**Background**

A maker of low-priced town and trekking bicycles needs a right-hand crankset: the drive-side crank with three chainrings. Its riders want low gears for hills, ride in rain and winter, and rarely service anything. Their dealers stock no separate chainrings.

**Goals**

- Carry 1,500 N on the pedal, 65 mm outboard of the pedal seat, without fracture or slip.
- Pass the ISO 4210-8 fatigue test for city and trekking bicycles: 1,300 N, 100,000 cycles.
- Let the chain climb readily, and run from any ring to any of seven sprockets without touching the next ring.
- Look like a full, solid arm, and stay black where shoes rub it.
- Stay tough at -20 °C and hold no rain or grit, wherever the crank stops.
- Weigh at most 1.25 kg.
- Cost at most 15 dollars at the factory gate.

**Constraints**

- Volume: 300,000 a year.
- Left crank: 170 mm between centres, to be matched.
- Spindle: JIS square taper, 118 mm long and centred, 2° a flat, 12.65 mm across flats at its end. It must enter 15 to 18 mm, drawn on by an M8 bolt.
- Removal: standard puller, M22 x 1, thread at least 8 mm deep.
- Pedal: 9/16 inch x 20, right-hand, at least 12 mm of thread in metal. Its seat lies at most 95 mm from the bicycle's mid-plane.
- Chain: 1/2 x 3/32 inch, 7.3 mm wide.
- Front derailleur: made for 24, 34 and 42 teeth, 8 mm apart, with the middle ring 47.5 to 50 mm from the mid-plane. Its cage needs 7 mm free outboard of the largest ring's teeth.
- Optional chain guard: four M5 screws on a 145 mm circle, spaced 85° and 95° in turn.
- The maker is a bicycle-component works. Its tools must open in a straight line, without side slides, and it has no welding line.

# The design

## What the foot and the chain ask

The pedal gives 1,500 N x 0.17 m = 255 N m. As the foot bears 65 mm outboard of the seat, it twists the arm as well as bending it.

One ring at a time takes the chain. At pitch radii of 48.6, 68.8 and 85.0 mm, 255 N m means a pull of about 5,200, 3,700 and 3,000 N. The smallest ring is loaded hardest.

## Fitting the stack between spindle and pedal

I measure z outboard from the front of the middle ring. The spindle's end, 59 mm from the mid-plane, goes at z = 10. With 2.28 mm sheet the middle ring's centre is then 59 - 10 - 1.1 = 47.9 mm out.

The largest ring's face is at z = 8, so the arm's back must stay beyond z = 15 where it passes the teeth. It sweeps outward from the hub to a pedal seat at z = 36.5, which is 85.5 mm from the mid-plane.

## Choices that set the layout

| Question | Options | Decision |
|---|---|---|
| Arm | Forged aluminium; painted steel; steel core in a plastic skin | Steel core and skin. The slim shank reaches about 270 MPa, near the yield of common forged aluminium, so an aluminium arm must be thicker and costs more. Bare paint wears off under shoes. |
| Arm to rings | Forged spider; web pressed in one with the middle ring | Pressed web. A spider out to the rivets makes the forging over 111 mm across at the hub instead of 38 mm. |
| Ring spacing | Flat rings with spacers; dished rings | Dished. Flat rings need eight spacers 5.7 mm long, or 2.4 million a year. |
| Ring fastening | Screws; rivets | Rivets. No dealer sells single rings, so screws would add cost for nothing. |

The price decides most of this table. In return, one worn ring scraps the whole crank.

## A steel arm inside a black one

The core is C45, forged and left unhardened. At 90 mm from the spindle the shank is about 20.6 x 13.1 mm:

- Bending: 1,500 x 80 / 927 mm³ = 129 MPa.
- Twist: 1,500 x 76 / 827 mm³ = 138 MPa.
- Together, if both peaked at one point: √(129² + 3 x 138²) = 272 MPa, against a yield of at least 340 MPa.

The polypropylene skin is black right through, so rubbing exposes no other colour. Hollow legs of the same moulding hide the inner rivets and give the arm its full look without steel's weight. They carry no drive and stand 0.5 mm off the spokes. A drain under the end of each leg, 12 mm wide and 3 mm high above the spoke, should empty the hollow at any crank angle.

## Gripping a taper and a thin web at one hub

The spindle bears in the socket from z = 10 to the web's back at z = -5.28, so it enters 15.3 mm. This is why the web is dished 3 mm at the hub: a flat web would leave 12.3 mm. The bolt seat is 2 mm beyond the spindle's end, so the bolt can keep drawing the taper tight. Torque from the left pedal presses the flats, 11.2 mm wide between round corners, with 3 x 255,000 / (11.2² x 15.28) = 399 MPa, above the core's 340 MPa yield. Unless a sum with the bolt's preload clears it, the socket must be hardened.

Sixteen serrations drive the web. For the torque alone, each takes 255,000 / 14 / 16 = 1,140 N on 2.63 x 2.28 mm, or 190 MPa on average. Shear yield is about 196 MPa, and the chain's pull comes on top: unless the clamped shoulder proves to take enough, the core's grooves must be narrower. A tooth stands behind each corner of the square, which leaves at least 3.6 mm of wall there. A hollow lip is rolled over the web and clamps it against a 34 mm shoulder. The square stops short of the lip, so rolling spreads a hollow end of soft steel.

## Rivets sized by their circles

The inner rivets sit at only 29.5 mm radius. With the chain's own pull each takes 255,000 / 29.5 / 4 + 5,240 / 4 = 3,470 N, or 105 MPa in a 6.5 mm shank. A 5.3 mm shank would see 157 MPa. At 55.5 mm radius 5.3 mm sees less: 1,900 N, 86 MPa. Both sizes still need checking against a fatigue limit for set C10C.

## Getting the chain to climb, and otherwise keeping it clear

The outer ring has a band sunk 1.2 mm toward the middle ring. Ramps rise 0.75 mm out of it, and four square catches get under a link plate and lift it. The middle ring has pockets of the same depth, two of them with ramps. Beside a straight chain on the next smaller ring, 2.0 mm stays free at the band and pockets, and 1.9 mm at the catches.

Teeth are coined to 2.04 mm and bevelled to 0.8 mm at the tips, which gives the links 0.6 mm of lead-in a side.

Between its tabs the outer ring is open to radius 65.7 mm. Filling it in to radius 48 mm, just outside the cover's legs, would add about 3,450 mm² x 2.28 mm of steel, or 60 g of the 150 g in hand under the mass limit.

A chain that falls off outboard could drop behind the arm to radius 70 mm, where ring and arm leave 7.1 mm for its 7.3 mm. Wedged there, it can jam the crank and throw a rider who stands on the pedals. So a chain pin, 6 mm thick, is staked in the outer ring behind the arm. It holds the chain out at radius 76 mm, beyond which about 7.6 mm or more is free, and ends 1.4 mm short of the arm. Its tail, 0.7 mm high, lies in the hollow behind a ramp and comes no nearer to the chain on the middle ring than the band does. Its 4 mm hole is near the middle of the rim's 15 mm, where bending stresses the rim least.

## Pieces, materials and processes

| Piece | Material | Process | What it asks of the shape |
|---|---|---|---|
| Arm core | C45, black paint | Drop-forged, milled, broached, lip rolled at assembly | 5° draft, round corners, 1 mm stock on faces, soft lip |
| Arm cover | Polypropylene, tough impact grade | Injection-moulded round the core | Draft, legs cored from behind, drains open to the parting so no slides are needed |
| Three rings | C45 strip, 2.28 mm, black paint | Blanked, pressed, pierced, teeth coined, hardened | One thickness, shallow steps, flat lands at rivets |
| Eight rivets | Cold-heading steel C10C, black zinc plate | Cold-headed, set in a press | Small heads, no undercuts |
| Chain pin | Cold-heading steel C10C, black zinc plate | Cold-headed in two blows, set in a press | Plain round head, low tail |

Bought parts: none. Spindle, bolt and pedal belong to the bicycle.

## Order of assembly

1. Machine and paint the core, then mould the cover round it.
2. Paint and bake the rings before they meet any plastic.
3. Stake the chain pin into the outer ring. Put the middle ring behind it and the inner ring behind that, each turned to its index in a fixture, then set the eight rivets.
4. Push the pack onto the spigot from inboard and roll the lip.
5. True the rings; gauge the taper and threads.

## Check against the brief

| Target | Verdict |
|---|---|
| 1,500 N at the pedal | To be tested. Shank about 270 MPa; the blend into the eye is estimated at 283 MPa. Socket and serrations not yet shown to hold. |
| ISO 4210-8 fatigue | To be tested. The outer ring's tab roots are tightest: an estimated 676 MPa against about 760. |
| Climbing; chain free of next ring | To be tested. The most skewed chain has an estimated margin of only 0.3°. If a chain rubs, the pocket, band, catch or rivet tail that it touches must be made shallower. |
| Full look, black under shoes | Look met by the cover's shape; wear to be tested |
| Tough at -20 °C | To be tested, on the bought grade |
| Holds no rain or grit | Four drains; to be tested |
| 1.25 kg | Met, 1.097 kg |
| 15 dollars | Not costed; quotes needed. Steel, pressed web, rivets and no spacers serve it. |
| 300,000 a year | Served by forging, press and moulding tools |
| 170 mm | Met |
| Spindle enters 15 to 18 mm | Met narrowly, 15.3 mm at nominal size. A socket 0.02 mm tight across flats uses up the margin, so its tolerance must be closer |
| Puller thread 8 mm | Met narrowly, if the tap's lead is at most 1.7 mm: 10.5 mm tapped - 0.8 mm chamfer - 1.7 mm = 8 mm of full thread |
| Pedal thread 12 mm | Met, 13.8 mm between chamfers |
| Pedal seat within 95 mm | Met, 85.5 mm |
| 24, 34, 42 teeth, 8 mm apart | Met |
| Middle ring at 47.5 to 50 mm | Met narrowly, 47.9 mm at nominal size; a socket 0.025 mm too wide brings it to 47.5 mm, so the tolerance must be closer on that side too |
| 7 mm for the cage | Met, about 7.9 mm at worst |
| Guard screws | Holes met, four of 5.3 mm. A nut or screw head behind them has only 3.2 mm to a straight chain on the middle ring, too little for a standard nut of 4.7 mm. A thin nut of 2.7 mm leaves 0.5 mm, which a chain leaning about 0.7° uses up, and toward the smallest sprocket it leans by about 2°. So the screws must go in from behind, with special heads at most 1.3 mm high, no prouder than the catches, and be tested beside a skewed chain. Whether the guard clears the chain pin behind the arm, 5.4 mm proud of the ring, is to be tested too; the buyer must supply a guard. |
| No slides, no welding | Met |

Trade-offs I accept, except where a change is named:

- The soft core suits trekking loads, not mountain riding.
- The dishes have inside radii of 1.2 to 1.4 mm, tight for C45, and the outer ring's cone meets its band with no radius drawn. They turn only 39 to 45°, in strip that is still soft. The missing radius must be drawn, and the bends tried for cracks.
- Riveting after painting can mark the paint.
- The cover has spots about 5 mm thick, which may sink, and sharp inside corners, which must be rounded against cracking in the cold.

One thing I don't accept untried: the chain pin. A chain that rests on it has only about 0.3 mm to spare between ring and arm, and a chain that jams there can throw a rider who stands on the pedals. Before release the pin must be tried with a thrown chain. If ring wobble and moulding tolerance can use up the 0.3 mm, the arm's back must move outboard.

design.py (build123d, millimetres) builds the pieces and their assembly, and ends with product, the parts list, where each made piece names the folder of its shop programs. Its other words: joins: how the copies of a body hold; order: each copy with the way it comes from, and how far; stands: false if it is held, hung or bolted down; mounted: what a wall, door or bench holds; set: formed after fitting; part_of: the larger machine; carries: the load of its use; yearly: how many are made in a year; spec: the ratings, loads, sizes and flows of such a product.

FILE: design.py
"""Right-hand triple crank, 24/34/42 teeth, 170 mm.

All pieces but the rivets and the chain pin share one origin: z is the spindle's axis and points outboard,
z = 0 is the front of the middle ring, and +x runs along the arm.
"""
from math import cos, pi, radians, sin, sqrt, tan

from build123d import *


ARM_LENGTH, ARM_ANGLE = 170, 68
SPOKES = (45, 135, 225, 315)

# Chainrings, for 1/2 x 3/32 inch chain (ISO 9633)
CHAIN_PITCH, ROLLER_D = 12.7, 7.75
SEAT_R, FLANK_ANGLE = 4, 24  # roller seat to ISO 606
SEAT_FLAT, ROOT_RELIEF = 0.6, 0.15  # backlash between a gap's two seats; the relief keeps a working roller on the pitch circle
SHEET = 2.28
RING_STEP = 8  # between tooth planes
TOOTH_COIN, TIP_BEVEL = 7.4, 3  # over these lengths the teeth are coined thinner, and their tips bevelled
TOOTH_THICKNESS, TIP_THICKNESS = 2.04, 0.8
BEND_R, TAB_ROUND = 3.5, 2.5
RAMP_SLOPE = 37  # all shallow steps have this one slope, and no radii
RING_MARGIN = 5  # the pressed faces run on past the tooth tips

# Outer ring
OUTER_TEETH, OUTER_TIP_R, OUTER_GAP_AT = 42, 86.8, 2
RIM_R, CONE_R, BAND_R = 77, 60.2, (66, 76)
BAND_DEPTH, RAMP_HEIGHT = 1.2, 0.75  # the band clears a chain that runs from the middle ring to the smallest sprocket
CONE_SLOPE, CONE_BEND_R = 45, 1.4
# The shift ramps of a half turn, in degrees: from and to at the band's inner radius, from and to at its outer
RAMPS = [(35.5, 58.5, 32.5, 68), (70, 79.5, 70, 79.5), (87, 109.5, 84, 118.5), (144, 155, 143.5, 159.5), (166, 185.5, 166, 185)]
OPENING_R, TAB_R, LUG_R = 65.7, 53.8, 5.8
TAB_ANGLES = (22, 32)  # half a tab, at its inner edge and at its root
TAB_ROOT_R = 12  # the chain's pull bends the rim most at the tabs' roots, so all have one wide blend
GUARD_R, GUARD_D, GUARD_LAND_R, GUARD_AT = 72.5, 5.3, 4.2, (45, 130, 225, 310)
DIMPLE_R, DIMPLE_D, DIMPLE_DEPTH, DIMPLE_AT = 71.5, 3.2, 0.5, (52, 103, 232, 283)
CATCH_R, CATCH_SIDE, CATCH_ROUND, CATCH_TURN, CATCH_AT = 78.2, 3.5, 0.8, -36, (61.5, 113, 241.5, 293)  # turned to lie along the climbing chain
CATCH_DEPTH = 1.3  # pushed into a square die: the ledge stands proud of the ring's back and gets under a link plate
CATCH_PUNCH_SIDE, CATCH_PUNCH_DRAFT, CATCH_DIE_DRAFT = 2.4, 45, 5
FACET_DEPTH, FACET_LENGTH, FACET_OUT, FACET_ACROSS = 0.9, 8, 2.4, 4  # out and across from the roller seat's centre
FACET_GAPS = {-1: (0, 1, 2, 3, 4, 5, 7, 8, 9, 10, 11, 12, 17, 18, 19, 20), 1: (12, 13, 14)}  # side: the gaps of a half turn with a facet

# Middle ring
MIDDLE_TEETH, MIDDLE_TIP_R, MIDDLE_GAP_AT = 34, 71, 90
WINDOW_R, WINDOW_INNER_R, WINDOW_ARC_R, WINDOW_CORNER = 49.5, 26.3, 23.5, 5.5
POCKET_R, POCKET_WIDTH, POCKET_ANGLE = 48, 16, 36
POCKET_DEPTH = 1.2  # the pockets clear a chain that runs from the inner ring to the smallest sprocket
POCKET_RAMP_R, POCKET_RAMP_AT = 53, 104
NOTCH_R, NOTCH_AT, NOTCH_LENGTH, NOTCH_DEPTH = 52, 89, 7, 0.5  # coined in the window's edge beside each ramp
HUB_DISH, HUB_DISH_R = 3, (18.4, 21.8)

# Inner ring
INNER_TEETH, INNER_TIP_R, INNER_GAP_AT = 24, 51, 2.3
INNER_OPENING_R, INNER_CONE_R = 32.5, (35.3, 42.3)
INNER_LUG_AT, INNER_LUG_R, INNER_LUG_ROUND = 32.2, 9, 4

# Rivets: as set, each shank has swelled to fill its holes
OUTER_RIVET_R, OUTER_HEAD_D = 55.5, 8.2
HEAD_H, HEAD_RECESS_D, HEAD_RECESS, RIVET_ROUND = 2, 4, 1.2, 0.9
OUTER_RIVET_D, OUTER_TAIL_D, OUTER_TAIL_H = 5.3, 7.8, 1.1  # set low, to clear the chain on the inner ring
INNER_RIVET_R, INNER_RIVET_D, INNER_HEAD_D, INNER_TAIL_D, INNER_TAIL_H = 29.5, 6.5, 10, 9, 2
GRIP = 2 * SHEET

# Chain pin: staked in the outer ring, it keeps a thrown chain from wedging behind the arm
PIN_R, PIN_D, PIN_H = 73, 6, 5.8
PIN_SHANK_D, PIN_TAIL_D, PIN_TAIL_H = 4, 6, 0.7  # the tail stays within the band's depth, to clear the chain on the middle ring

# Arm core
PEDAL_THREAD_D, PEDAL_PITCH, PEDAL_DRILL, PEDAL_CHAMFER_D = 14.29, 1.27, 13, 15.5  # pedal thread 9/16 inch x 20, right-hand
PULLER_D, PULLER_PITCH, PULLER_DEPTH, PULLER_CHAMFER_D = 22, 1, 10.5, 22.6  # crank puller thread M22 x 1
SQUARE, SQUARE_TAPER, SQUARE_CORNER = 12.65, 2, 1  # JIS square taper, across flats at the spindle's end
BOSS_FACE, BOLT_SEAT, SPINDLE_END = 24, 12, 10
BOSS_D, BOSS_PARTING, BOSS_ROUND = 38, 8, 4
EYE_D, EYE_BACK, EYE_FACE, EYE_PARTING = 26.5, 21.5, 36.5, 29
FORGE_DRAFT, FORGE_ROUND, FORGE_FILLET, FORGE_STOCK = 5, 2, 4, 1
# The forged shank: x, half width, back, parting, front
SHANK = [(0, 16.8, 5.7, BOSS_PARTING, 20.5), (24, 14.2, 5.9, BOSS_PARTING, 24.2), (42, 12.3, 12, 15.8, 26), (62, 11.2, 15.4, 21, 28.8),
         (90, 10.6, 18.9, 25.2, 32), (125, 10.5, 21, 27.4, 34.1), (150, 11.4, 21.7, EYE_PARTING, 35.2), (ARM_LENGTH, 12, 22.2, EYE_PARTING, 35.8)]
SPIGOT_D, SERRATIONS, GROOVE_R, GROOVE_W, SERRATION_ROUND = 31, 16, 14.1, 3.175, 0.3
SERRATION_PLAY = 0.15  # a side, until the spigot is staked
SERRATION_AT = 180 / SERRATIONS  # a tooth backs each corner of the square
LIP_H, LEAD_IN = 3.3, 0.5  # the spigot ends in a hollow lip, clear of the square
STAKE_H, STAKE_SPREAD, STAKE_SWELL, STAKE_FLARE_D = 2.4, 1.2, 0.4, 25  # the lip as it is rolled over the middle ring
SEAL_D, SEAL_TOP = 34, 1.5  # the shoulder's milled rim, on which the cover's mould shuts
RECESS_D = PULLER_D - PULLER_PITCH
SHOULDER = -HUB_DISH
WEB_BACK = SHOULDER - SHEET
SPIGOT_END = WEB_BACK - LIP_H

# Arm cover
WALL, MOULD_DRAFT = 2.2, 1.5
ARM_HALF, EYE_R, EYE_FLARE = 13.3, 16.3, 5.7
ARM_SIDE, ARM_SIDE_R = [(-4.5, 20.7), (53, ARM_HALF)], (50, 450, 280)  # the side's corners from rear leg to eye, and their radii
CROWN_R, EYE_CROWN_R, EDGE_R = 45, 130, 3  # flatter at the eye, so that a spanner reaches the pedal
# The crest of the arm's face, and its back with the radii between: x, z
CREST = [(-48, 2), (-36, 14.8), (-24, 24), (-12, 28), (0, 28.8), (24, 29.8), (55, 32), (90, 34.6), (125, 36.8), (160, 38), (195, 38.2)]
BACK, BACK_R, BACK_EDGE_R = [(28, -3), (55, 12.5), (90, 17.5), (140, 19.7), (195, 20.2)], (40, 400, 600), 1.5
REAR_LEG_R, REAR_CORNER_AT = 44.5, 120
FRONT_LEG_R, LEG_HALF, LEG_ARC_R, LEG_EDGE_R = 47, 9, 29, 1.5
LEG_TOP, LEG_SLOPE = 6, 8
SCOOP_X, SCOOP, SCOOP_R = -55, [(29.4, 0), (29.8, 10), (34.5, 23.5), (48, 32)], 12  # the sweep between the rear legs: centre, (r, z), radii
VEE_ANGLE, VEE_TIP, VEE_TIP_R, VEE_DEPTH, VEE_BEVEL = 9, 74.7, 1.8, 1.1, 0.8
VEE_KNEE, VEE_KNEE_R, VEE_TAIL = -12, 60, (-34.5, 22)
INNER_VEE_TIP, INNER_VEE_TIP_R = 53.5, 2.8
INNER_VEE_FLOOR, INNER_VEE_RISE, INNER_VEE_DRAFT = 24.9, 4.7, 20
HUB_RECESS_D, PEDAL_SEAT_D = 27.2, 23
SLEEVE_R, SLEEVE_FOOT = 20.2, 1
CHANNEL_ROOF = [(-5.5, 40), (-5, 7.5), (34, 7.5), (47, 11), (195, 11)]  # of the hollow behind the arm: x, z
ROOT_SKIN_SIDE, ROOT_SKIN_BACK = [(0, 18.6), (44, 13.4)], [(0, 3.8), (24.5, 3.8), (46, 11)]  # round the shank's root: x, y and x, z
BRIDGE_FOOT, BRIDGE_HALF, BRIDGE_H = 12, 9, 12  # the sleeve joins the scoop's wall before the gap between them runs out
LEG_GAP = 0.5  # the legs clear the spokes, so that the staking clamps steel alone
DRAIN_W, DRAIN_H, DRAIN_DRAFT, DRAIN_ROUND = 12, 3, 10, 1  # its height is taken from the spoke

ABOVE = (Align.CENTER, Align.CENTER, Align.MIN)
BELOW = (Align.CENTER, Align.CENTER, Align.MAX)


def polar(r, angle):
    return r * cos(radians(angle)), r * sin(radians(angle))


def slope(angle):
    return tan(radians(angle))


def root_radius(teeth):
    return CHAIN_PITCH / sin(pi / teeth) / 2 - ROLLER_D / 2 - ROOT_RELIEF


def toothed_disc(teeth, tip_r, gap_at):
    """A sprocket's outline: a star whose feet are rounded to roller seats and whose points are rounded to the tip circle."""
    root, foot = root_radius(teeth), SEAT_FLAT / 2 + SEAT_R * slope(45 - FLANK_ANGLE / 2)
    flank, half_tooth = radians(FLANK_ANGLE), radians(FLANK_ANGLE - 180 / teeth)
    point = (root - foot / tan(flank)) * sin(flank) / sin(half_tooth)
    corners = [Vector(root, -foot), Vector(root, foot), Vector(polar(point, 180 / teeth))]
    with BuildSketch() as disc:
        Polygon([corner.rotate(Axis.Z, gap_at + k * 360 / teeth) for k in range(teeth) for corner in corners], align=None)
        fillet([v for v in disc.vertices() if Vector(v).length > tip_r], (point - tip_r) / (1 / sin(half_tooth) - 1))
        fillet([v for v in disc.vertices() if Vector(v).length < root + 1], SEAT_R)
    return disc.sketch


def dish(profile, tip_r, skin, crisp=False):
    """All that lies behind a dished ring's front (skin = 0) or back (skin = SHEET). The teeth are coined thinner, and their tips bevelled."""
    rim, edge = profile[-1][1], tip_r + RING_MARGIN
    start, inward = tip_r - TOOTH_COIN, 1 if skin else -1
    thinning = (SHEET - TOOTH_THICKNESS) / 2
    past_tip = thinning + (TOOTH_THICKNESS - TIP_THICKNESS) / 2 * (TIP_BEVEL + 0.3) / TIP_BEVEL
    with BuildPart() as form:
        with BuildSketch(Plane.XZ) as section:
            Polygon((-5, profile[0][1]), (-5, -30), (edge + 5, -30), (edge + 5, rim), *profile[::-1], align=None)
            if not crisp:
                fillet(section.vertices().filter_by_position(Axis.X, 0, edge), BEND_R)
            if skin:
                offset(amount=-skin, kind=Kind.INTERSECTION)
            depths = [(start, 0), (start + 0.5, thinning), (tip_r - TIP_BEVEL, thinning), (tip_r + 0.3, past_tip), (edge, past_tip), (edge, 0)]
            coin = [(r, rim - skin + inward * depth) for r, depth in depths]
            Polygon(coin[::-1] if skin else coin, align=None, mode=Mode.ADD if skin else Mode.SUBTRACT)
            with Locations((edge / 2, 0)):
                Rectangle(edge, 50, mode=Mode.INTERSECT)
        revolve(axis=Axis.Z)
    return form.part


def pressed(form, outline):
    """The sheet between a form's front and back, trimmed to an outline."""
    with BuildPart() as sheet:
        add(form(0))
        add(form(SHEET), mode=Mode.SUBTRACT)
        extrude(outline, 15, both=True, mode=Mode.INTERSECT)
    return sheet.part


def ramp_foot(start, end, outer_start, outer_end):
    """The outline of a shift ramp, drawn on past both edges of the band."""
    a, d = (Vector(polar(BAND_R[0], angle)) for angle in (start, end))
    b, c = (Vector(polar(BAND_R[1], angle)) for angle in (outer_start, outer_end))
    with BuildSketch() as foot:
        Polygon(a + (a - b) * 0.3, b + (b - a) * 0.5, polar(RIM_R + 6, (outer_start + outer_end) / 2), c + (c - d) * 0.5, d + (d - c) * 0.3,
                polar(CONE_R - 2, (start + end) / 2), align=None)
    return foot.sketch


def facet_punches():
    """Coined facets on the outer ring's tooth flanks, which let the chain on and off."""
    run = FACET_DEPTH / slope(RAMP_SLOPE)
    with BuildPart() as punch:
        with BuildSketch():
            Rectangle(FACET_LENGTH, 1 + 2 * run)
        extrude(amount=FACET_DEPTH, taper=90 - RAMP_SLOPE)
    seat = Pos(root_radius(OUTER_TEETH) + SEAT_R, 0, RING_STEP)
    flank = {side: seat * Rot(Z=side * FLANK_ANGLE) * Pos(FACET_OUT, side * FACET_ACROSS) * Rot(X=180) for side in FACET_GAPS}
    return [Rot(Z=half + OUTER_GAP_AT + gap * 360 / OUTER_TEETH) * flank[side] * punch.part
            for side, gaps in FACET_GAPS.items() for gap in gaps for half in (0, 180)]


def outer_form(skin):
    """The outer ring's pressed face: sunk band, shift ramps, guard lands, dimples, catches and the cone down to the tabs."""
    band, run = RING_STEP - BAND_DEPTH, BAND_DEPTH / slope(RAMP_SLOPE)
    creep, cone_r = skin * slope(RAMP_SLOPE / 2), CONE_R + skin * slope(CONE_SLOPE / 2)
    with BuildPart() as form:
        add(dish([(RIM_R - run, band), (RIM_R, RING_STEP)], OUTER_TIP_R, skin, crisp=True))
        for ramp in RAMPS:
            with BuildSketch(Plane.XY.offset(band - skin)):
                with PolarLocations(0, 2):
                    add(ramp_foot(*ramp))
                if skin:
                    offset(amount=-creep, kind=Kind.INTERSECTION)
            extrude(amount=RAMP_HEIGHT, taper=90 - RAMP_SLOPE)
        with BuildSketch(Plane.XY.offset(band - skin)):
            for angle in GUARD_AT:
                with Locations(polar(GUARD_R + 1.2, angle)):
                    SlotCenterToCenter(2.4, 2 * (GUARD_LAND_R + run - creep), rotation=angle)
        extrude(amount=BAND_DEPTH, taper=90 - RAMP_SLOPE)
        with BuildSketch(Plane.XZ.shift_origin((0, 0, SHEET - skin))) as cone:
            Polygon((0, 0), (cone_r, 0), (cone_r + RING_STEP / slope(CONE_SLOPE), RING_STEP), (0, RING_STEP), align=None)
            fillet(cone.vertices().sort_by(Axis.X)[-2], CONE_BEND_R + skin)
        revolve(axis=Axis.Z, mode=Mode.SUBTRACT)
        with Locations([(*polar(DIMPLE_R, angle), band + RAMP_HEIGHT - skin - DIMPLE_DEPTH) for angle in DIMPLE_AT]):
            Cone(DIMPLE_D / 2 - DIMPLE_DEPTH + creep, DIMPLE_D / 2 + creep, DIMPLE_DEPTH, align=ABOVE, mode=Mode.SUBTRACT)
        side, draft = (CATCH_SIDE, CATCH_DIE_DRAFT) if skin else (CATCH_PUNCH_SIDE, CATCH_PUNCH_DRAFT)
        with BuildSketch(Plane.XY.offset(RING_STEP - skin - CATCH_DEPTH)):
            with Locations([Location(polar(CATCH_R, angle), angle + CATCH_TURN) for angle in CATCH_AT]):
                RectangleRounded(side, side, CATCH_ROUND)
        extrude(amount=CATCH_DEPTH + 0.2, taper=-draft, mode=Mode.SUBTRACT)
        if not skin:
            add(facet_punches(), mode=Mode.SUBTRACT)
    return form.part


def outer_opening():
    """The open centre of the outer ring, with four tabs and their rivet lugs."""
    tip, root = TAB_ANGLES
    with BuildSketch() as tab:
        Polygon(polar(TAB_R, -tip), polar(OPENING_R, -root), (100, -40), (100, 40), polar(OPENING_R, root), polar(TAB_R, tip), align=None)
        Circle(TAB_R, mode=Mode.SUBTRACT)
        with Locations((OUTER_RIVET_R, 0)):
            Circle(LUG_R)
    with BuildSketch() as opening:
        Circle(OPENING_R)
        with PolarLocations(0, 4, SPOKES[0]):
            add(tab.sketch, mode=Mode.SUBTRACT)
        fillet([v for v in opening.vertices() if abs(Vector(v).length - TAB_R) < 0.1], TAB_ROUND)
        fillet([v for v in opening.vertices() if Vector(v).length > OPENING_R - 0.1], TAB_ROOT_R)
    return opening.sketch


def make_outer_ring():
    """42 teeth, riveted to the front of the spokes."""
    with BuildSketch() as outline:
        add(toothed_disc(OUTER_TEETH, OUTER_TIP_R, OUTER_GAP_AT))
        add(outer_opening(), mode=Mode.SUBTRACT)
        with PolarLocations(OUTER_RIVET_R, 4, SPOKES[0]):
            Circle(OUTER_RIVET_D / 2, mode=Mode.SUBTRACT)
        with Locations([polar(GUARD_R, angle) for angle in GUARD_AT]):
            Circle(GUARD_D / 2, mode=Mode.SUBTRACT)
        with Locations((PIN_R, 0)):
            Circle(PIN_SHANK_D / 2, mode=Mode.SUBTRACT)
    return pressed(outer_form, outline.sketch)


def middle_form(skin):
    """The middle ring's pressed face: a dished hub, and a pocket round each window; two pockets have a shift ramp and a notch."""
    creep = skin * slope(RAMP_SLOPE / 2)  # the back's edges lie this much further uphill
    with BuildPart() as pocket:
        with BuildSketch(Plane.XY.offset(-POCKET_DEPTH - skin)):
            SlotArc(CenterArc((0, 0), POCKET_R, -POCKET_ANGLE / 2, POCKET_ANGLE, mode=Mode.PRIVATE), POCKET_WIDTH + 2 * creep)
        extrude(amount=POCKET_DEPTH, taper=RAMP_SLOPE - 90)
    with BuildPart() as form:
        add(dish([(HUB_DISH_R[0], SHOULDER), (HUB_DISH_R[1], 0)], MIDDLE_TIP_R, skin))
        with PolarLocations(0, 4):
            add(pocket.part, mode=Mode.SUBTRACT)
        with BuildSketch(Plane.XY.offset(-POCKET_DEPTH - skin)):
            with PolarLocations(POCKET_RAMP_R + creep, 2, POCKET_RAMP_AT):
                Rectangle(8, 44, align=(Align.MIN, Align.CENTER))
        extrude(amount=POCKET_DEPTH, taper=90 - RAMP_SLOPE)
        if not skin:
            for angle in (NOTCH_AT, NOTCH_AT + 180):
                with BuildSketch(Plane.YZ.rotated((0, 0, angle)).offset(NOTCH_R)):
                    Polygon((0, -POCKET_DEPTH), (NOTCH_DEPTH, -POCKET_DEPTH - NOTCH_DEPTH), (NOTCH_LENGTH, -POCKET_DEPTH), align=None)
                extrude(amount=WINDOW_R - NOTCH_R - 2, mode=Mode.SUBTRACT)
    return form.part


def serration(spread=0, swell=0):
    """The spigot's outline. Staking spreads it outward and swells its teeth by so much a side."""
    with BuildSketch() as outline:
        Circle(SPIGOT_D / 2 + spread)
        with PolarLocations(GROOVE_R + spread - swell + 3, SERRATIONS, SERRATION_AT):
            SlotCenterToCenter(6, GROOVE_W - 2 * swell, mode=Mode.SUBTRACT)
        if spread:
            fillet([v for v in outline.vertices() if abs(v.Y) > 0.1 and Vector(v).length > SPIGOT_D / 2 + spread - 0.1], SERRATION_ROUND)
    return outline.sketch


def middle_openings():
    """Four windows between the spokes, and the serrated bore."""
    with BuildSketch() as window:
        Circle(WINDOW_R)
        with Locations((0, WINDOW_INNER_R + WINDOW_ARC_R)):
            Circle(WINDOW_ARC_R, mode=Mode.INTERSECT)
        fillet(window.vertices().sort_by(Axis.Y)[-2:], WINDOW_CORNER)
    with BuildSketch() as openings:
        add(serration(SERRATION_PLAY, SERRATION_PLAY))
        with PolarLocations(0, 4):
            add(window.sketch)
    return openings.sketch


def make_middle_ring():
    """34 teeth; its web carries the other two rings."""
    with BuildSketch() as outline:
        add(toothed_disc(MIDDLE_TEETH, MIDDLE_TIP_R, MIDDLE_GAP_AT))
        add(middle_openings(), mode=Mode.SUBTRACT)
        for radius, d in ((OUTER_RIVET_R, OUTER_RIVET_D), (INNER_RIVET_R, INNER_RIVET_D)):
            with PolarLocations(radius, 4, SPOKES[0]):
                Circle(d / 2, mode=Mode.SUBTRACT)
    return pressed(middle_form, outline.sketch)


def inner_form(skin):
    """The inner ring's pressed face: a flange and a cone."""
    return dish([(INNER_CONE_R[0], -SHEET), (INNER_CONE_R[1], -RING_STEP)], INNER_TIP_R, skin)


def inner_opening():
    """The open centre of the inner ring, with four rivet lugs behind the spokes."""
    with BuildSketch() as opening:
        Circle(INNER_OPENING_R)
        with PolarLocations(INNER_LUG_AT, 4, SPOKES[0]):
            Circle(INNER_LUG_R, mode=Mode.SUBTRACT)
        fillet([v for v in opening.vertices() if abs(v.Y) > 1 and Vector(v).length > INNER_LUG_AT], INNER_LUG_ROUND)
    return opening.sketch


def make_inner_ring():
    """24 teeth, riveted to the back of the spokes."""
    with BuildSketch() as outline:
        add(toothed_disc(INNER_TEETH, INNER_TIP_R, INNER_GAP_AT))
        add(inner_opening(), mode=Mode.SUBTRACT)
        with PolarLocations(INNER_RIVET_R, 4, SPOKES[0]):
            Circle(INNER_RIVET_D / 2, mode=Mode.SUBTRACT)
    return pressed(inner_form, outline.sketch)

def set_rivet(d, head_d, tail_d, tail_h):
    """As set through two rings; the origin is under the head."""
    with BuildPart() as rivet:
        with BuildSketch(Plane.XZ) as section:
            tail = [(0, -GRIP - tail_h), (tail_d / 2, -GRIP - tail_h), (tail_d / 2, -GRIP), (d / 2, -GRIP)]
            head = [(d / 2, 0), (head_d / 2, 0), (head_d / 2, HEAD_H)]
            recess = [(HEAD_RECESS_D / 2, HEAD_H), (HEAD_RECESS_D / 4, HEAD_H - HEAD_RECESS), (0, HEAD_H - HEAD_RECESS)]
            Polygon(*tail, *head, *recess, align=None)
            fillet([v for v in section.vertices() if v.X > d / 2 and not -GRIP - 0.1 < v.Y < 0.1], RIVET_ROUND)
        revolve(axis=Axis.Z)
    return rivet.part


def make_outer_rivet():
    return set_rivet(OUTER_RIVET_D, OUTER_HEAD_D, OUTER_TAIL_D, OUTER_TAIL_H)


def make_inner_rivet():
    return set_rivet(INNER_RIVET_D, INNER_HEAD_D, INNER_TAIL_D, INNER_TAIL_H)


def make_chain_pin():
    """As set in the outer ring; the origin is under the head."""
    with BuildPart() as pin:
        with Locations((0, 0, -SHEET)):
            Cylinder(PIN_TAIL_D / 2, PIN_TAIL_H, align=BELOW)
            Cylinder(PIN_SHANK_D / 2, SHEET, align=ABOVE)
        Cylinder(PIN_D / 2, PIN_H, align=ABOVE)
        fillet(pin.edges().group_by(Axis.Z)[-1], RIVET_ROUND)
    return pin.part

def forging():
    """The core as forged: hub boss, shank and pedal eye, drafted both ways from the parting, with stock on the faces."""
    with BuildPart() as forged:
        for x, half, back, parting, front in SHANK:
            with BuildSketch(Plane.YZ.offset(x)) as section:
                low, high = (half - abs(z - parting) * slope(FORGE_DRAFT) for z in (back, front))
                Polygon((-low, back), (low, back), (half, parting), (high, front), (-high, front), (-half, parting), align=None)
                fillet([v for v in section.vertices() if abs(v.Y - parting) > 1], FORGE_ROUND)
        loft(ruled=True)
        hub = (0, -1, BOSS_D, SPIGOT_END, BOSS_PARTING, BOSS_FACE, BOSS_ROUND)
        eye = (ARM_LENGTH, 1, EYE_D, EYE_BACK, EYE_PARTING, EYE_FACE, FORGE_ROUND)
        for x, away, d, back, parting, front, corner in (hub, eye):
            with BuildSketch(Plane((x, 0, 0), x_dir=(away, 0, 0), z_dir=(0, -away, 0))) as section:
                back, front = back - FORGE_STOCK, front + FORGE_STOCK
                low, high = (d / 2 - abs(z - parting) * slope(FORGE_DRAFT) for z in (back, front))
                Polygon((0, back), (low, back), (d / 2, parting), (high, front), (0, front), align=None)
                fillet([v for v in section.vertices() if v.X > 1 and abs(v.Y - parting) > 1], corner)
            revolve(axis=Axis((x, 0, 0), (0, 0, 1)))
            fillet(forged.edges(Select.NEW), FORGE_FILLET)
    return forged.part


def square_side(z):
    """The socket's size across flats."""
    return SQUARE + 2 * (SPINDLE_END - z) * slope(SQUARE_TAPER)


def make_arm_core(staked=True):
    """The machined forging, which carries the drive. Until it is staked, its lip is straight."""
    with BuildPart() as core:
        add(forging())
        # Hub: face, shoulder and serrated spigot
        with Locations((0, 0, BOSS_FACE)):
            Cylinder(BOSS_D / 2, 5, align=ABOVE, mode=Mode.SUBTRACT)
        with Locations((0, 0, SEAL_TOP)):
            Cylinder(BOSS_D / 2, 20, align=BELOW, mode=Mode.SUBTRACT)
            Cylinder(SEAL_D / 2, SEAL_TOP - SHOULDER, align=BELOW)
        if staked:  # the teeth swell into the middle ring's bore, and the lip flares over it
            extrude(Pos(0, 0, WEB_BACK) * serration(SERRATION_PLAY, SERRATION_PLAY), SHEET)
            extrude(Pos(0, 0, WEB_BACK) * serration(STAKE_SPREAD, STAKE_SWELL), -STAKE_H)
            with Locations((0, 0, WEB_BACK)):
                Cone(STAKE_FLARE_D / 2, RECESS_D / 2, STAKE_H, align=BELOW, mode=Mode.SUBTRACT)
        else:
            extrude(Pos(0, 0, SPIGOT_END) * serration(), SHOULDER - SPIGOT_END)
            chamfer(core.edges().group_by(Axis.Z)[0].filter_by(lambda e: e.geom_type == GeomType.CIRCLE and e.radius > GROOVE_R), LEAD_IN)
            with Locations((0, 0, WEB_BACK)):
                Cylinder(RECESS_D / 2, LIP_H, align=BELOW, mode=Mode.SUBTRACT)
        # Bolt recess with the puller thread, and the square with a diagonal along the arm
        with Locations((0, 0, BOSS_FACE)):
            CounterSinkHole(PULLER_D / 2, PULLER_CHAMFER_D / 2, PULLER_DEPTH, 90)
            Hole(RECESS_D / 2, BOSS_FACE - BOLT_SEAT)
        for z in (WEB_BACK, BOLT_SEAT):
            with BuildSketch(Plane.XY.offset(z)):
                RectangleRounded(square_side(z), square_side(z), SQUARE_CORNER, rotation=45)
        loft(ruled=True, mode=Mode.SUBTRACT)
        # Pedal eye: two faces and the thread
        for face in (Plane.XY.offset(EYE_FACE), -Plane.XY.offset(EYE_BACK)):
            with Locations(Pos(ARM_LENGTH, 0) * face.location):
                Cylinder(EYE_D / 2, 5, align=ABOVE, mode=Mode.SUBTRACT)
                CounterSinkHole(PEDAL_THREAD_D / 2, PEDAL_CHAMFER_D / 2, 20, 90)
    return core.part


def over_crown(drop=0):
    """All that lies in front of the cover's crowned face, or of that face lowered by drop."""
    half = 48
    with BuildPart() as air:
        for x, z in CREST:
            sag = half**2 / (2 * (EYE_CROWN_R if x > ARM_LENGTH - EYE_R else CROWN_R))
            with BuildSketch(Plane.YZ.offset(x)):
                with BuildLine():
                    z -= drop
                    Bezier((-half, z - sag), (0, z + sag), (half, z - sag))
                    Polyline((half, z - sag), (half, z + 60), (-half, z + 60), (-half, z - sag))
                make_face()
        loft()
    return air.part


def under_back(lift=0):
    """All that lies behind the arm's back, or behind that face raised by lift."""
    with BuildPart() as air:
        with BuildSketch(Plane.XZ):
            with BuildLine():
                line = FilletPolyline([(x, z + lift) for x, z in BACK], radius=BACK_R)
                Polyline(line @ 1, (BACK[-1][0], -20), (BACK[0][0], -20), line @ 0)
            make_face()
        extrude(amount=30, both=True)
    return air.part


def scoop(wall=0):
    """The sweep between the rear legs."""
    points = [(r + wall, z - wall * z / SCOOP[-1][1]) for r, z in SCOOP]
    with BuildPart() as air:
        with BuildSketch(Plane.XZ.shift_origin((SCOOP_X, 0, 0))):
            with BuildLine():
                line = FilletPolyline(points, radius=SCOOP_R)
                Polyline(line @ 1, (points[-1][0], 40), (0, 40), (0, 0), line @ 0)
            make_face()
        revolve(axis=Axis((SCOOP_X, 0, 0), (0, 0, 1)))
    return air.part


def arm_body(wall=0):
    """The cover's arm with its two rear legs; with a wall, the room inside."""
    # The mould's seam runs along the back edge and is not drawn
    eye = Vector(ARM_LENGTH, 0) + Vector(polar(EYE_R, 90 + EYE_FLARE))
    waist = (eye.X - (eye.Y - ARM_HALF) / slope(EYE_FLARE), ARM_HALF)
    with BuildPart() as body:
        with BuildSketch():
            with BuildLine():
                CenterArc((0, 0), REAR_LEG_R, REAR_CORNER_AT, 360 - 2 * REAR_CORNER_AT)
                side = FilletPolyline(polar(REAR_LEG_R, REAR_CORNER_AT), *ARM_SIDE, waist, eye, radius=ARM_SIDE_R)
                mirror(side, Plane.XZ)
                CenterArc((ARM_LENGTH, 0), EYE_R, -90 - EYE_FLARE, 180 + 2 * EYE_FLARE)
            make_face()
            if wall:
                offset(amount=-wall, kind=Kind.INTERSECTION)
        extrude(amount=45, taper=MOULD_DRAFT)
        add(over_crown(wall + VEE_DEPTH if wall else 0), mode=Mode.SUBTRACT)
        if not wall:
            crown = body.faces().filter_by(GeomType.BSPLINE).sort_by(SortBy.AREA)[-1]
            fillet(crown.edges(), EDGE_R)
            add(under_back(), mode=Mode.SUBTRACT)
            back = body.faces().filter_by(lambda f: f.normal_at().Z < -0.5 and f.center().Z > 1).edges()
            fillet([e for e in back if abs(e.center().Y) > 1 or e.center().X > ARM_LENGTH], BACK_EDGE_R)
    return body.part


def front_leg(wall=0):
    """One low leg beside the arm; with a wall, the room inside."""
    centre = Vector(0, (LEG_HALF + LEG_ARC_R) * sqrt(2))
    end, across = Vector(polar(FRONT_LEG_R, SPOKES[0])), Vector(polar(LEG_HALF, SPOKES[1]))
    with BuildPart() as leg:
        with BuildSketch():
            with BuildLine():
                flank = CenterArc(centre, LEG_ARC_R, 315, -70)
                Polyline(flank @ 1, (-12, 8), end * 0.4 - across, end - across, end + across, flank @ 0)
            make_face()
            if wall:
                offset(amount=-wall, kind=Kind.INTERSECTION)
        extrude(amount=20, taper=MOULD_DRAFT)
        top = Plane(end + Vector(0, 0, LEG_TOP - wall), z_dir=(*polar(slope(LEG_SLOPE), SPOKES[0]), 1))
        split(bisect_by=top, keep=Keep.BOTTOM)
        if not wall:
            fillet(leg.faces().filter_by(top)[0].edges(), LEG_EDGE_R)
    return leg.part


def vee(tip, tip_r, tail=None):
    """A V with a round tip that opens toward the hub; with a tail, its sides sweep out along the rear legs."""
    apex = tip - tip_r + tip_r / sin(radians(VEE_ANGLE))
    mouth = VEE_KNEE if tail else HUB_RECESS_D / 4
    side = [(mouth, (apex - mouth) * slope(VEE_ANGLE)), *([tail] if tail else [])]
    with BuildSketch() as outline:
        Polygon((apex, 0), *side, *[(x, -y) for x, y in side[::-1]], align=None)
        fillet(outline.vertices().sort_by(Axis.X)[-1], tip_r)
        if tail:
            fillet(outline.vertices().group_by(Axis.X)[1], VEE_KNEE_R)
            fillet(outline.vertices().group_by(Axis.X)[0], 2)
    return outline.sketch


def drains():
    """A notch under the end of each leg lets water and grit out of the hollow, wherever the crank stops."""
    with BuildPart() as notches:
        with BuildSketch():
            with PolarLocations(REAR_LEG_R, 4, SPOKES[0]):
                Rectangle(5 * WALL, DRAIN_W)
        extrude(amount=DRAIN_H, taper=DRAIN_DRAFT)
        fillet(notches.edges().group_by(Axis.Z)[-1], DRAIN_ROUND)
    return notches.part


def cover_outside():
    """The cover before it is hollowed."""
    with BuildPart() as outer_vee:
        with BuildSketch(Plane.XY.offset(40)):
            add(vee(VEE_TIP, VEE_TIP_R, VEE_TAIL))
        extrude(amount=-40)
        add(over_crown(VEE_DEPTH), mode=Mode.INTERSECT)
    with BuildPart() as cover:
        add(arm_body())
        add(outer_vee.part, mode=Mode.SUBTRACT)
        crown = cover.faces().filter_by(GeomType.BSPLINE).sort_by(SortBy.AREA)[-1]
        chamfer(crown.inner_wires()[0].edges(), VEE_BEVEL)
        add(scoop(), mode=Mode.SUBTRACT)
        add(front_leg())
        add(mirror(front_leg(), Plane.XZ, mode=Mode.PRIVATE))
        with BuildSketch(Plane((0, 0, INNER_VEE_FLOOR), x_dir=(1, 0, slope(INNER_VEE_RISE)), z_dir=(-slope(INNER_VEE_RISE), 0, 1))):
            add(vee(INNER_VEE_TIP, INNER_VEE_TIP_R))
        extrude(amount=6, taper=-INNER_VEE_DRAFT, mode=Mode.SUBTRACT)
        for x, z, d in ((0, BOSS_FACE, HUB_RECESS_D), (ARM_LENGTH, EYE_FACE, PEDAL_SEAT_D)):
            with Locations((x, 0, z)):
                Cone(d / 2, d / 2 + 1, 8, align=ABOVE, mode=Mode.SUBTRACT)
        with Locations((ARM_LENGTH, 0, EYE_BACK)):
            Cone(PEDAL_SEAT_D / 2 + 1, PEDAL_SEAT_D / 2, 8, align=BELOW, mode=Mode.SUBTRACT)
        with Locations((0, 0, BOSS_FACE), (ARM_LENGTH, 0, EYE_FACE)):
            Hole(PEDAL_SEAT_D / 2, 40)
        split(bisect_by=Plane.XY.offset(LEG_GAP))
        add(drains(), mode=Mode.SUBTRACT)
    return cover.part


def cover_room():
    """The hollow behind the cover's legs. The shank keeps its skin, and the boss a sleeve."""
    with BuildPart() as root_skin:
        with BuildSketch():
            Polygon(*[(x, -y) for x, y in ROOT_SKIN_SIDE], *ROOT_SKIN_SIDE[::-1], align=None)
        extrude(amount=12, taper=-MOULD_DRAFT)
        with BuildSketch(Plane.XZ):
            Polygon((-5, 0), (50, 0), *ROOT_SKIN_BACK[::-1], align=None)
        extrude(amount=30, both=True, mode=Mode.SUBTRACT)
    with BuildPart() as room:
        add(arm_body(WALL))
        add(scoop(WALL), mode=Mode.SUBTRACT)
        add(front_leg(WALL))
        add(mirror(front_leg(WALL), Plane.XZ, mode=Mode.PRIVATE))
        with Locations((0, 0, SLEEVE_FOOT)):
            Cone(SLEEVE_R, SLEEVE_R + 30 * slope(MOULD_DRAFT), 30, align=ABOVE, mode=Mode.SUBTRACT)
        with BuildSketch(Plane.XZ):
            Polygon(*CHANNEL_ROOF, (CHANNEL_ROOF[-1][0], CHANNEL_ROOF[0][1]), align=None)
        extrude(amount=50, both=True, mode=Mode.SUBTRACT)
        add(root_skin.part, mode=Mode.SUBTRACT)
        with BuildSketch(Plane.YZ.shift_origin((0, 0, BRIDGE_FOOT + BRIDGE_H))):
            Ellipse(BRIDGE_HALF, BRIDGE_H)
        extrude(amount=-REAR_LEG_R, mode=Mode.SUBTRACT)
    return room.part


def make_arm_cover():
    """The skin that is moulded round the core."""
    with BuildPart() as cover:
        add(cover_outside())
        add(cover_room(), mode=Mode.SUBTRACT)
        add(make_arm_core(), mode=Mode.SUBTRACT)
    return cover.part


if __name__ == "__main__":
    pose = Plane((0, 0, OUTER_TIP_R), x_dir=(cos(radians(ARM_ANGLE)), 0, sin(radians(ARM_ANGLE))), z_dir=(0, -1, 0)).location
    outer_rivet, inner_rivet = make_outer_rivet(), make_inner_rivet()
    assembly = Compound(children=[
        pose * make_arm_core(),  # Arm core-1
        pose * make_arm_cover(),  # Arm cover-1
        pose * make_outer_ring(),  # Outer ring-1
        pose * make_middle_ring(),  # Middle ring-1
        pose * make_inner_ring(),  # Inner ring-1
        *[pose * Pos(*polar(OUTER_RIVET_R, angle), SHEET) * outer_rivet for angle in SPOKES],  # Outer rivet
        *[pose * Pos(*polar(INNER_RIVET_R, angle), 0) * inner_rivet for angle in SPOKES],  # Inner rivet
        pose * Pos(PIN_R, 0, RING_STEP - BAND_DEPTH + RAMP_HEIGHT) * make_chain_pin(),  # Chain pin-1
    ])

OUTBOARD, INBOARD = [0, -1, 0], [0, 1, 0]
OUTER_RIVETS, INNER_RIVETS = ([f"{name} rivet-{n}" for n in (1, 2, 3, 4)] for name in ("Outer", "Inner"))
PEDAL_X, PEDAL_Z = polar(ARM_LENGTH, ARM_ANGLE)
PEDAL_LOAD, TREAD = 1500, [sin(radians(ARM_ANGLE)), 0, -cos(radians(ARM_ANGLE))]  # newtons, square to the arm
PEDAL_OFFSET = 65  # the foot bears so far outboard of the eye (ISO 4210-8), and so twists the arm too
CHAIN_SEATS = [("Inner ring-1", root_radius(INNER_TEETH), RING_STEP), ("Middle ring-1", root_radius(MIDDLE_TEETH), 0),
               ("Outer ring-1", root_radius(OUTER_TEETH), -RING_STEP)]

product = {
    "name": "Triple chainring crank, 24/34/42 teeth, 170 mm",
    "yearly": 300000,
    "part_of": "bicycle",
    "stands": False,
    "mounted": ["Arm core-1"],  # by its square alone, on the bicycle's spindle, with which the whole crank turns without end
    "pieces": {
        "Arm core": {"folder": "arm_core", "material": "steel C45", "finish": "black paint", "set": True},
        "Arm cover": {"folder": "arm_cover", "material": "PP", "finish": "black plastic"},
        "Outer ring": {"folder": "outer_ring", "material": "steel C45", "finish": "black paint"},
        "Middle ring": {"folder": "middle_ring", "material": "steel C45", "finish": "black paint"},
        "Inner ring": {"folder": "inner_ring", "material": "steel C45", "finish": "black paint"},
        "Outer rivet": {"folder": "outer_rivet", "material": "cold-heading steel C10C", "finish": "blackened steel", "set": True},
        "Inner rivet": {"folder": "inner_rivet", "material": "cold-heading steel C10C", "finish": "blackened steel", "set": True},
        "Chain pin": {"folder": "chain_pin", "material": "cold-heading steel C10C", "finish": "blackened steel", "set": True},
    },
    "joins": [
        ["Arm cover-1", "Arm core-1", "overmould"],
        ["Arm core-1", "Middle ring-1", "stake"],
        *[[rivet, ring, "stake"] for rivet in OUTER_RIVETS for ring in ("Outer ring-1", "Middle ring-1")],
        *[[rivet, ring, "stake"] for rivet in INNER_RIVETS for ring in ("Middle ring-1", "Inner ring-1")],
        ["Chain pin-1", "Outer ring-1", "stake"],
    ],
    "order": [
        {"put": ["Arm core-1"]},
        {"put": ["Arm cover-1"], "from": OUTBOARD, "travel": 40},  # it is moulded round the core and has no way on
        {"group": "rings", "steps": [
            {"put": ["Outer ring-1"]},
            {"put": ["Chain pin-1"], "from": OUTBOARD, "travel": 15},
            {"put": ["Middle ring-1"], "from": INBOARD, "travel": 20},
            {"put": ["Inner ring-1"], "from": INBOARD, "travel": 20},
            {"put": INNER_RIVETS, "from": OUTBOARD, "travel": 15},
            {"put": OUTER_RIVETS, "from": OUTBOARD, "travel": 20},
        ]},
        {"put": ["@rings"], "from": INBOARD, "travel": 30},
    ],
    "carries": [{"on": ["Arm core-1"], "newtons": PEDAL_LOAD, "way": TREAD}],  # through the pedal
    "spec": {
        "grams": 1097,
        "mates": [["Arm core-1", "9/16-20"], ["Arm core-1", "M22x1"]],  # also the JIS square taper and the chain
        "loads": [
            {"on": "Arm core-1", "newtons": PEDAL_LOAD, "way": TREAD, "at": [PEDAL_X, -EYE_FACE - PEDAL_OFFSET, OUTER_TIP_R + PEDAL_Z]},
            # The chain pulls on one ring at a time, and on several of its teeth
            *[{"on": ring, "newtons": round(PEDAL_LOAD * ARM_LENGTH / (r + ROOT_RELIEF + ROLLER_D / 2), -2), "way": [-1, 0, 0], "at": [0, y, OUTER_TIP_R + r]}
              for ring, r, y in CHAIN_SEATS],
        ],
    },
}
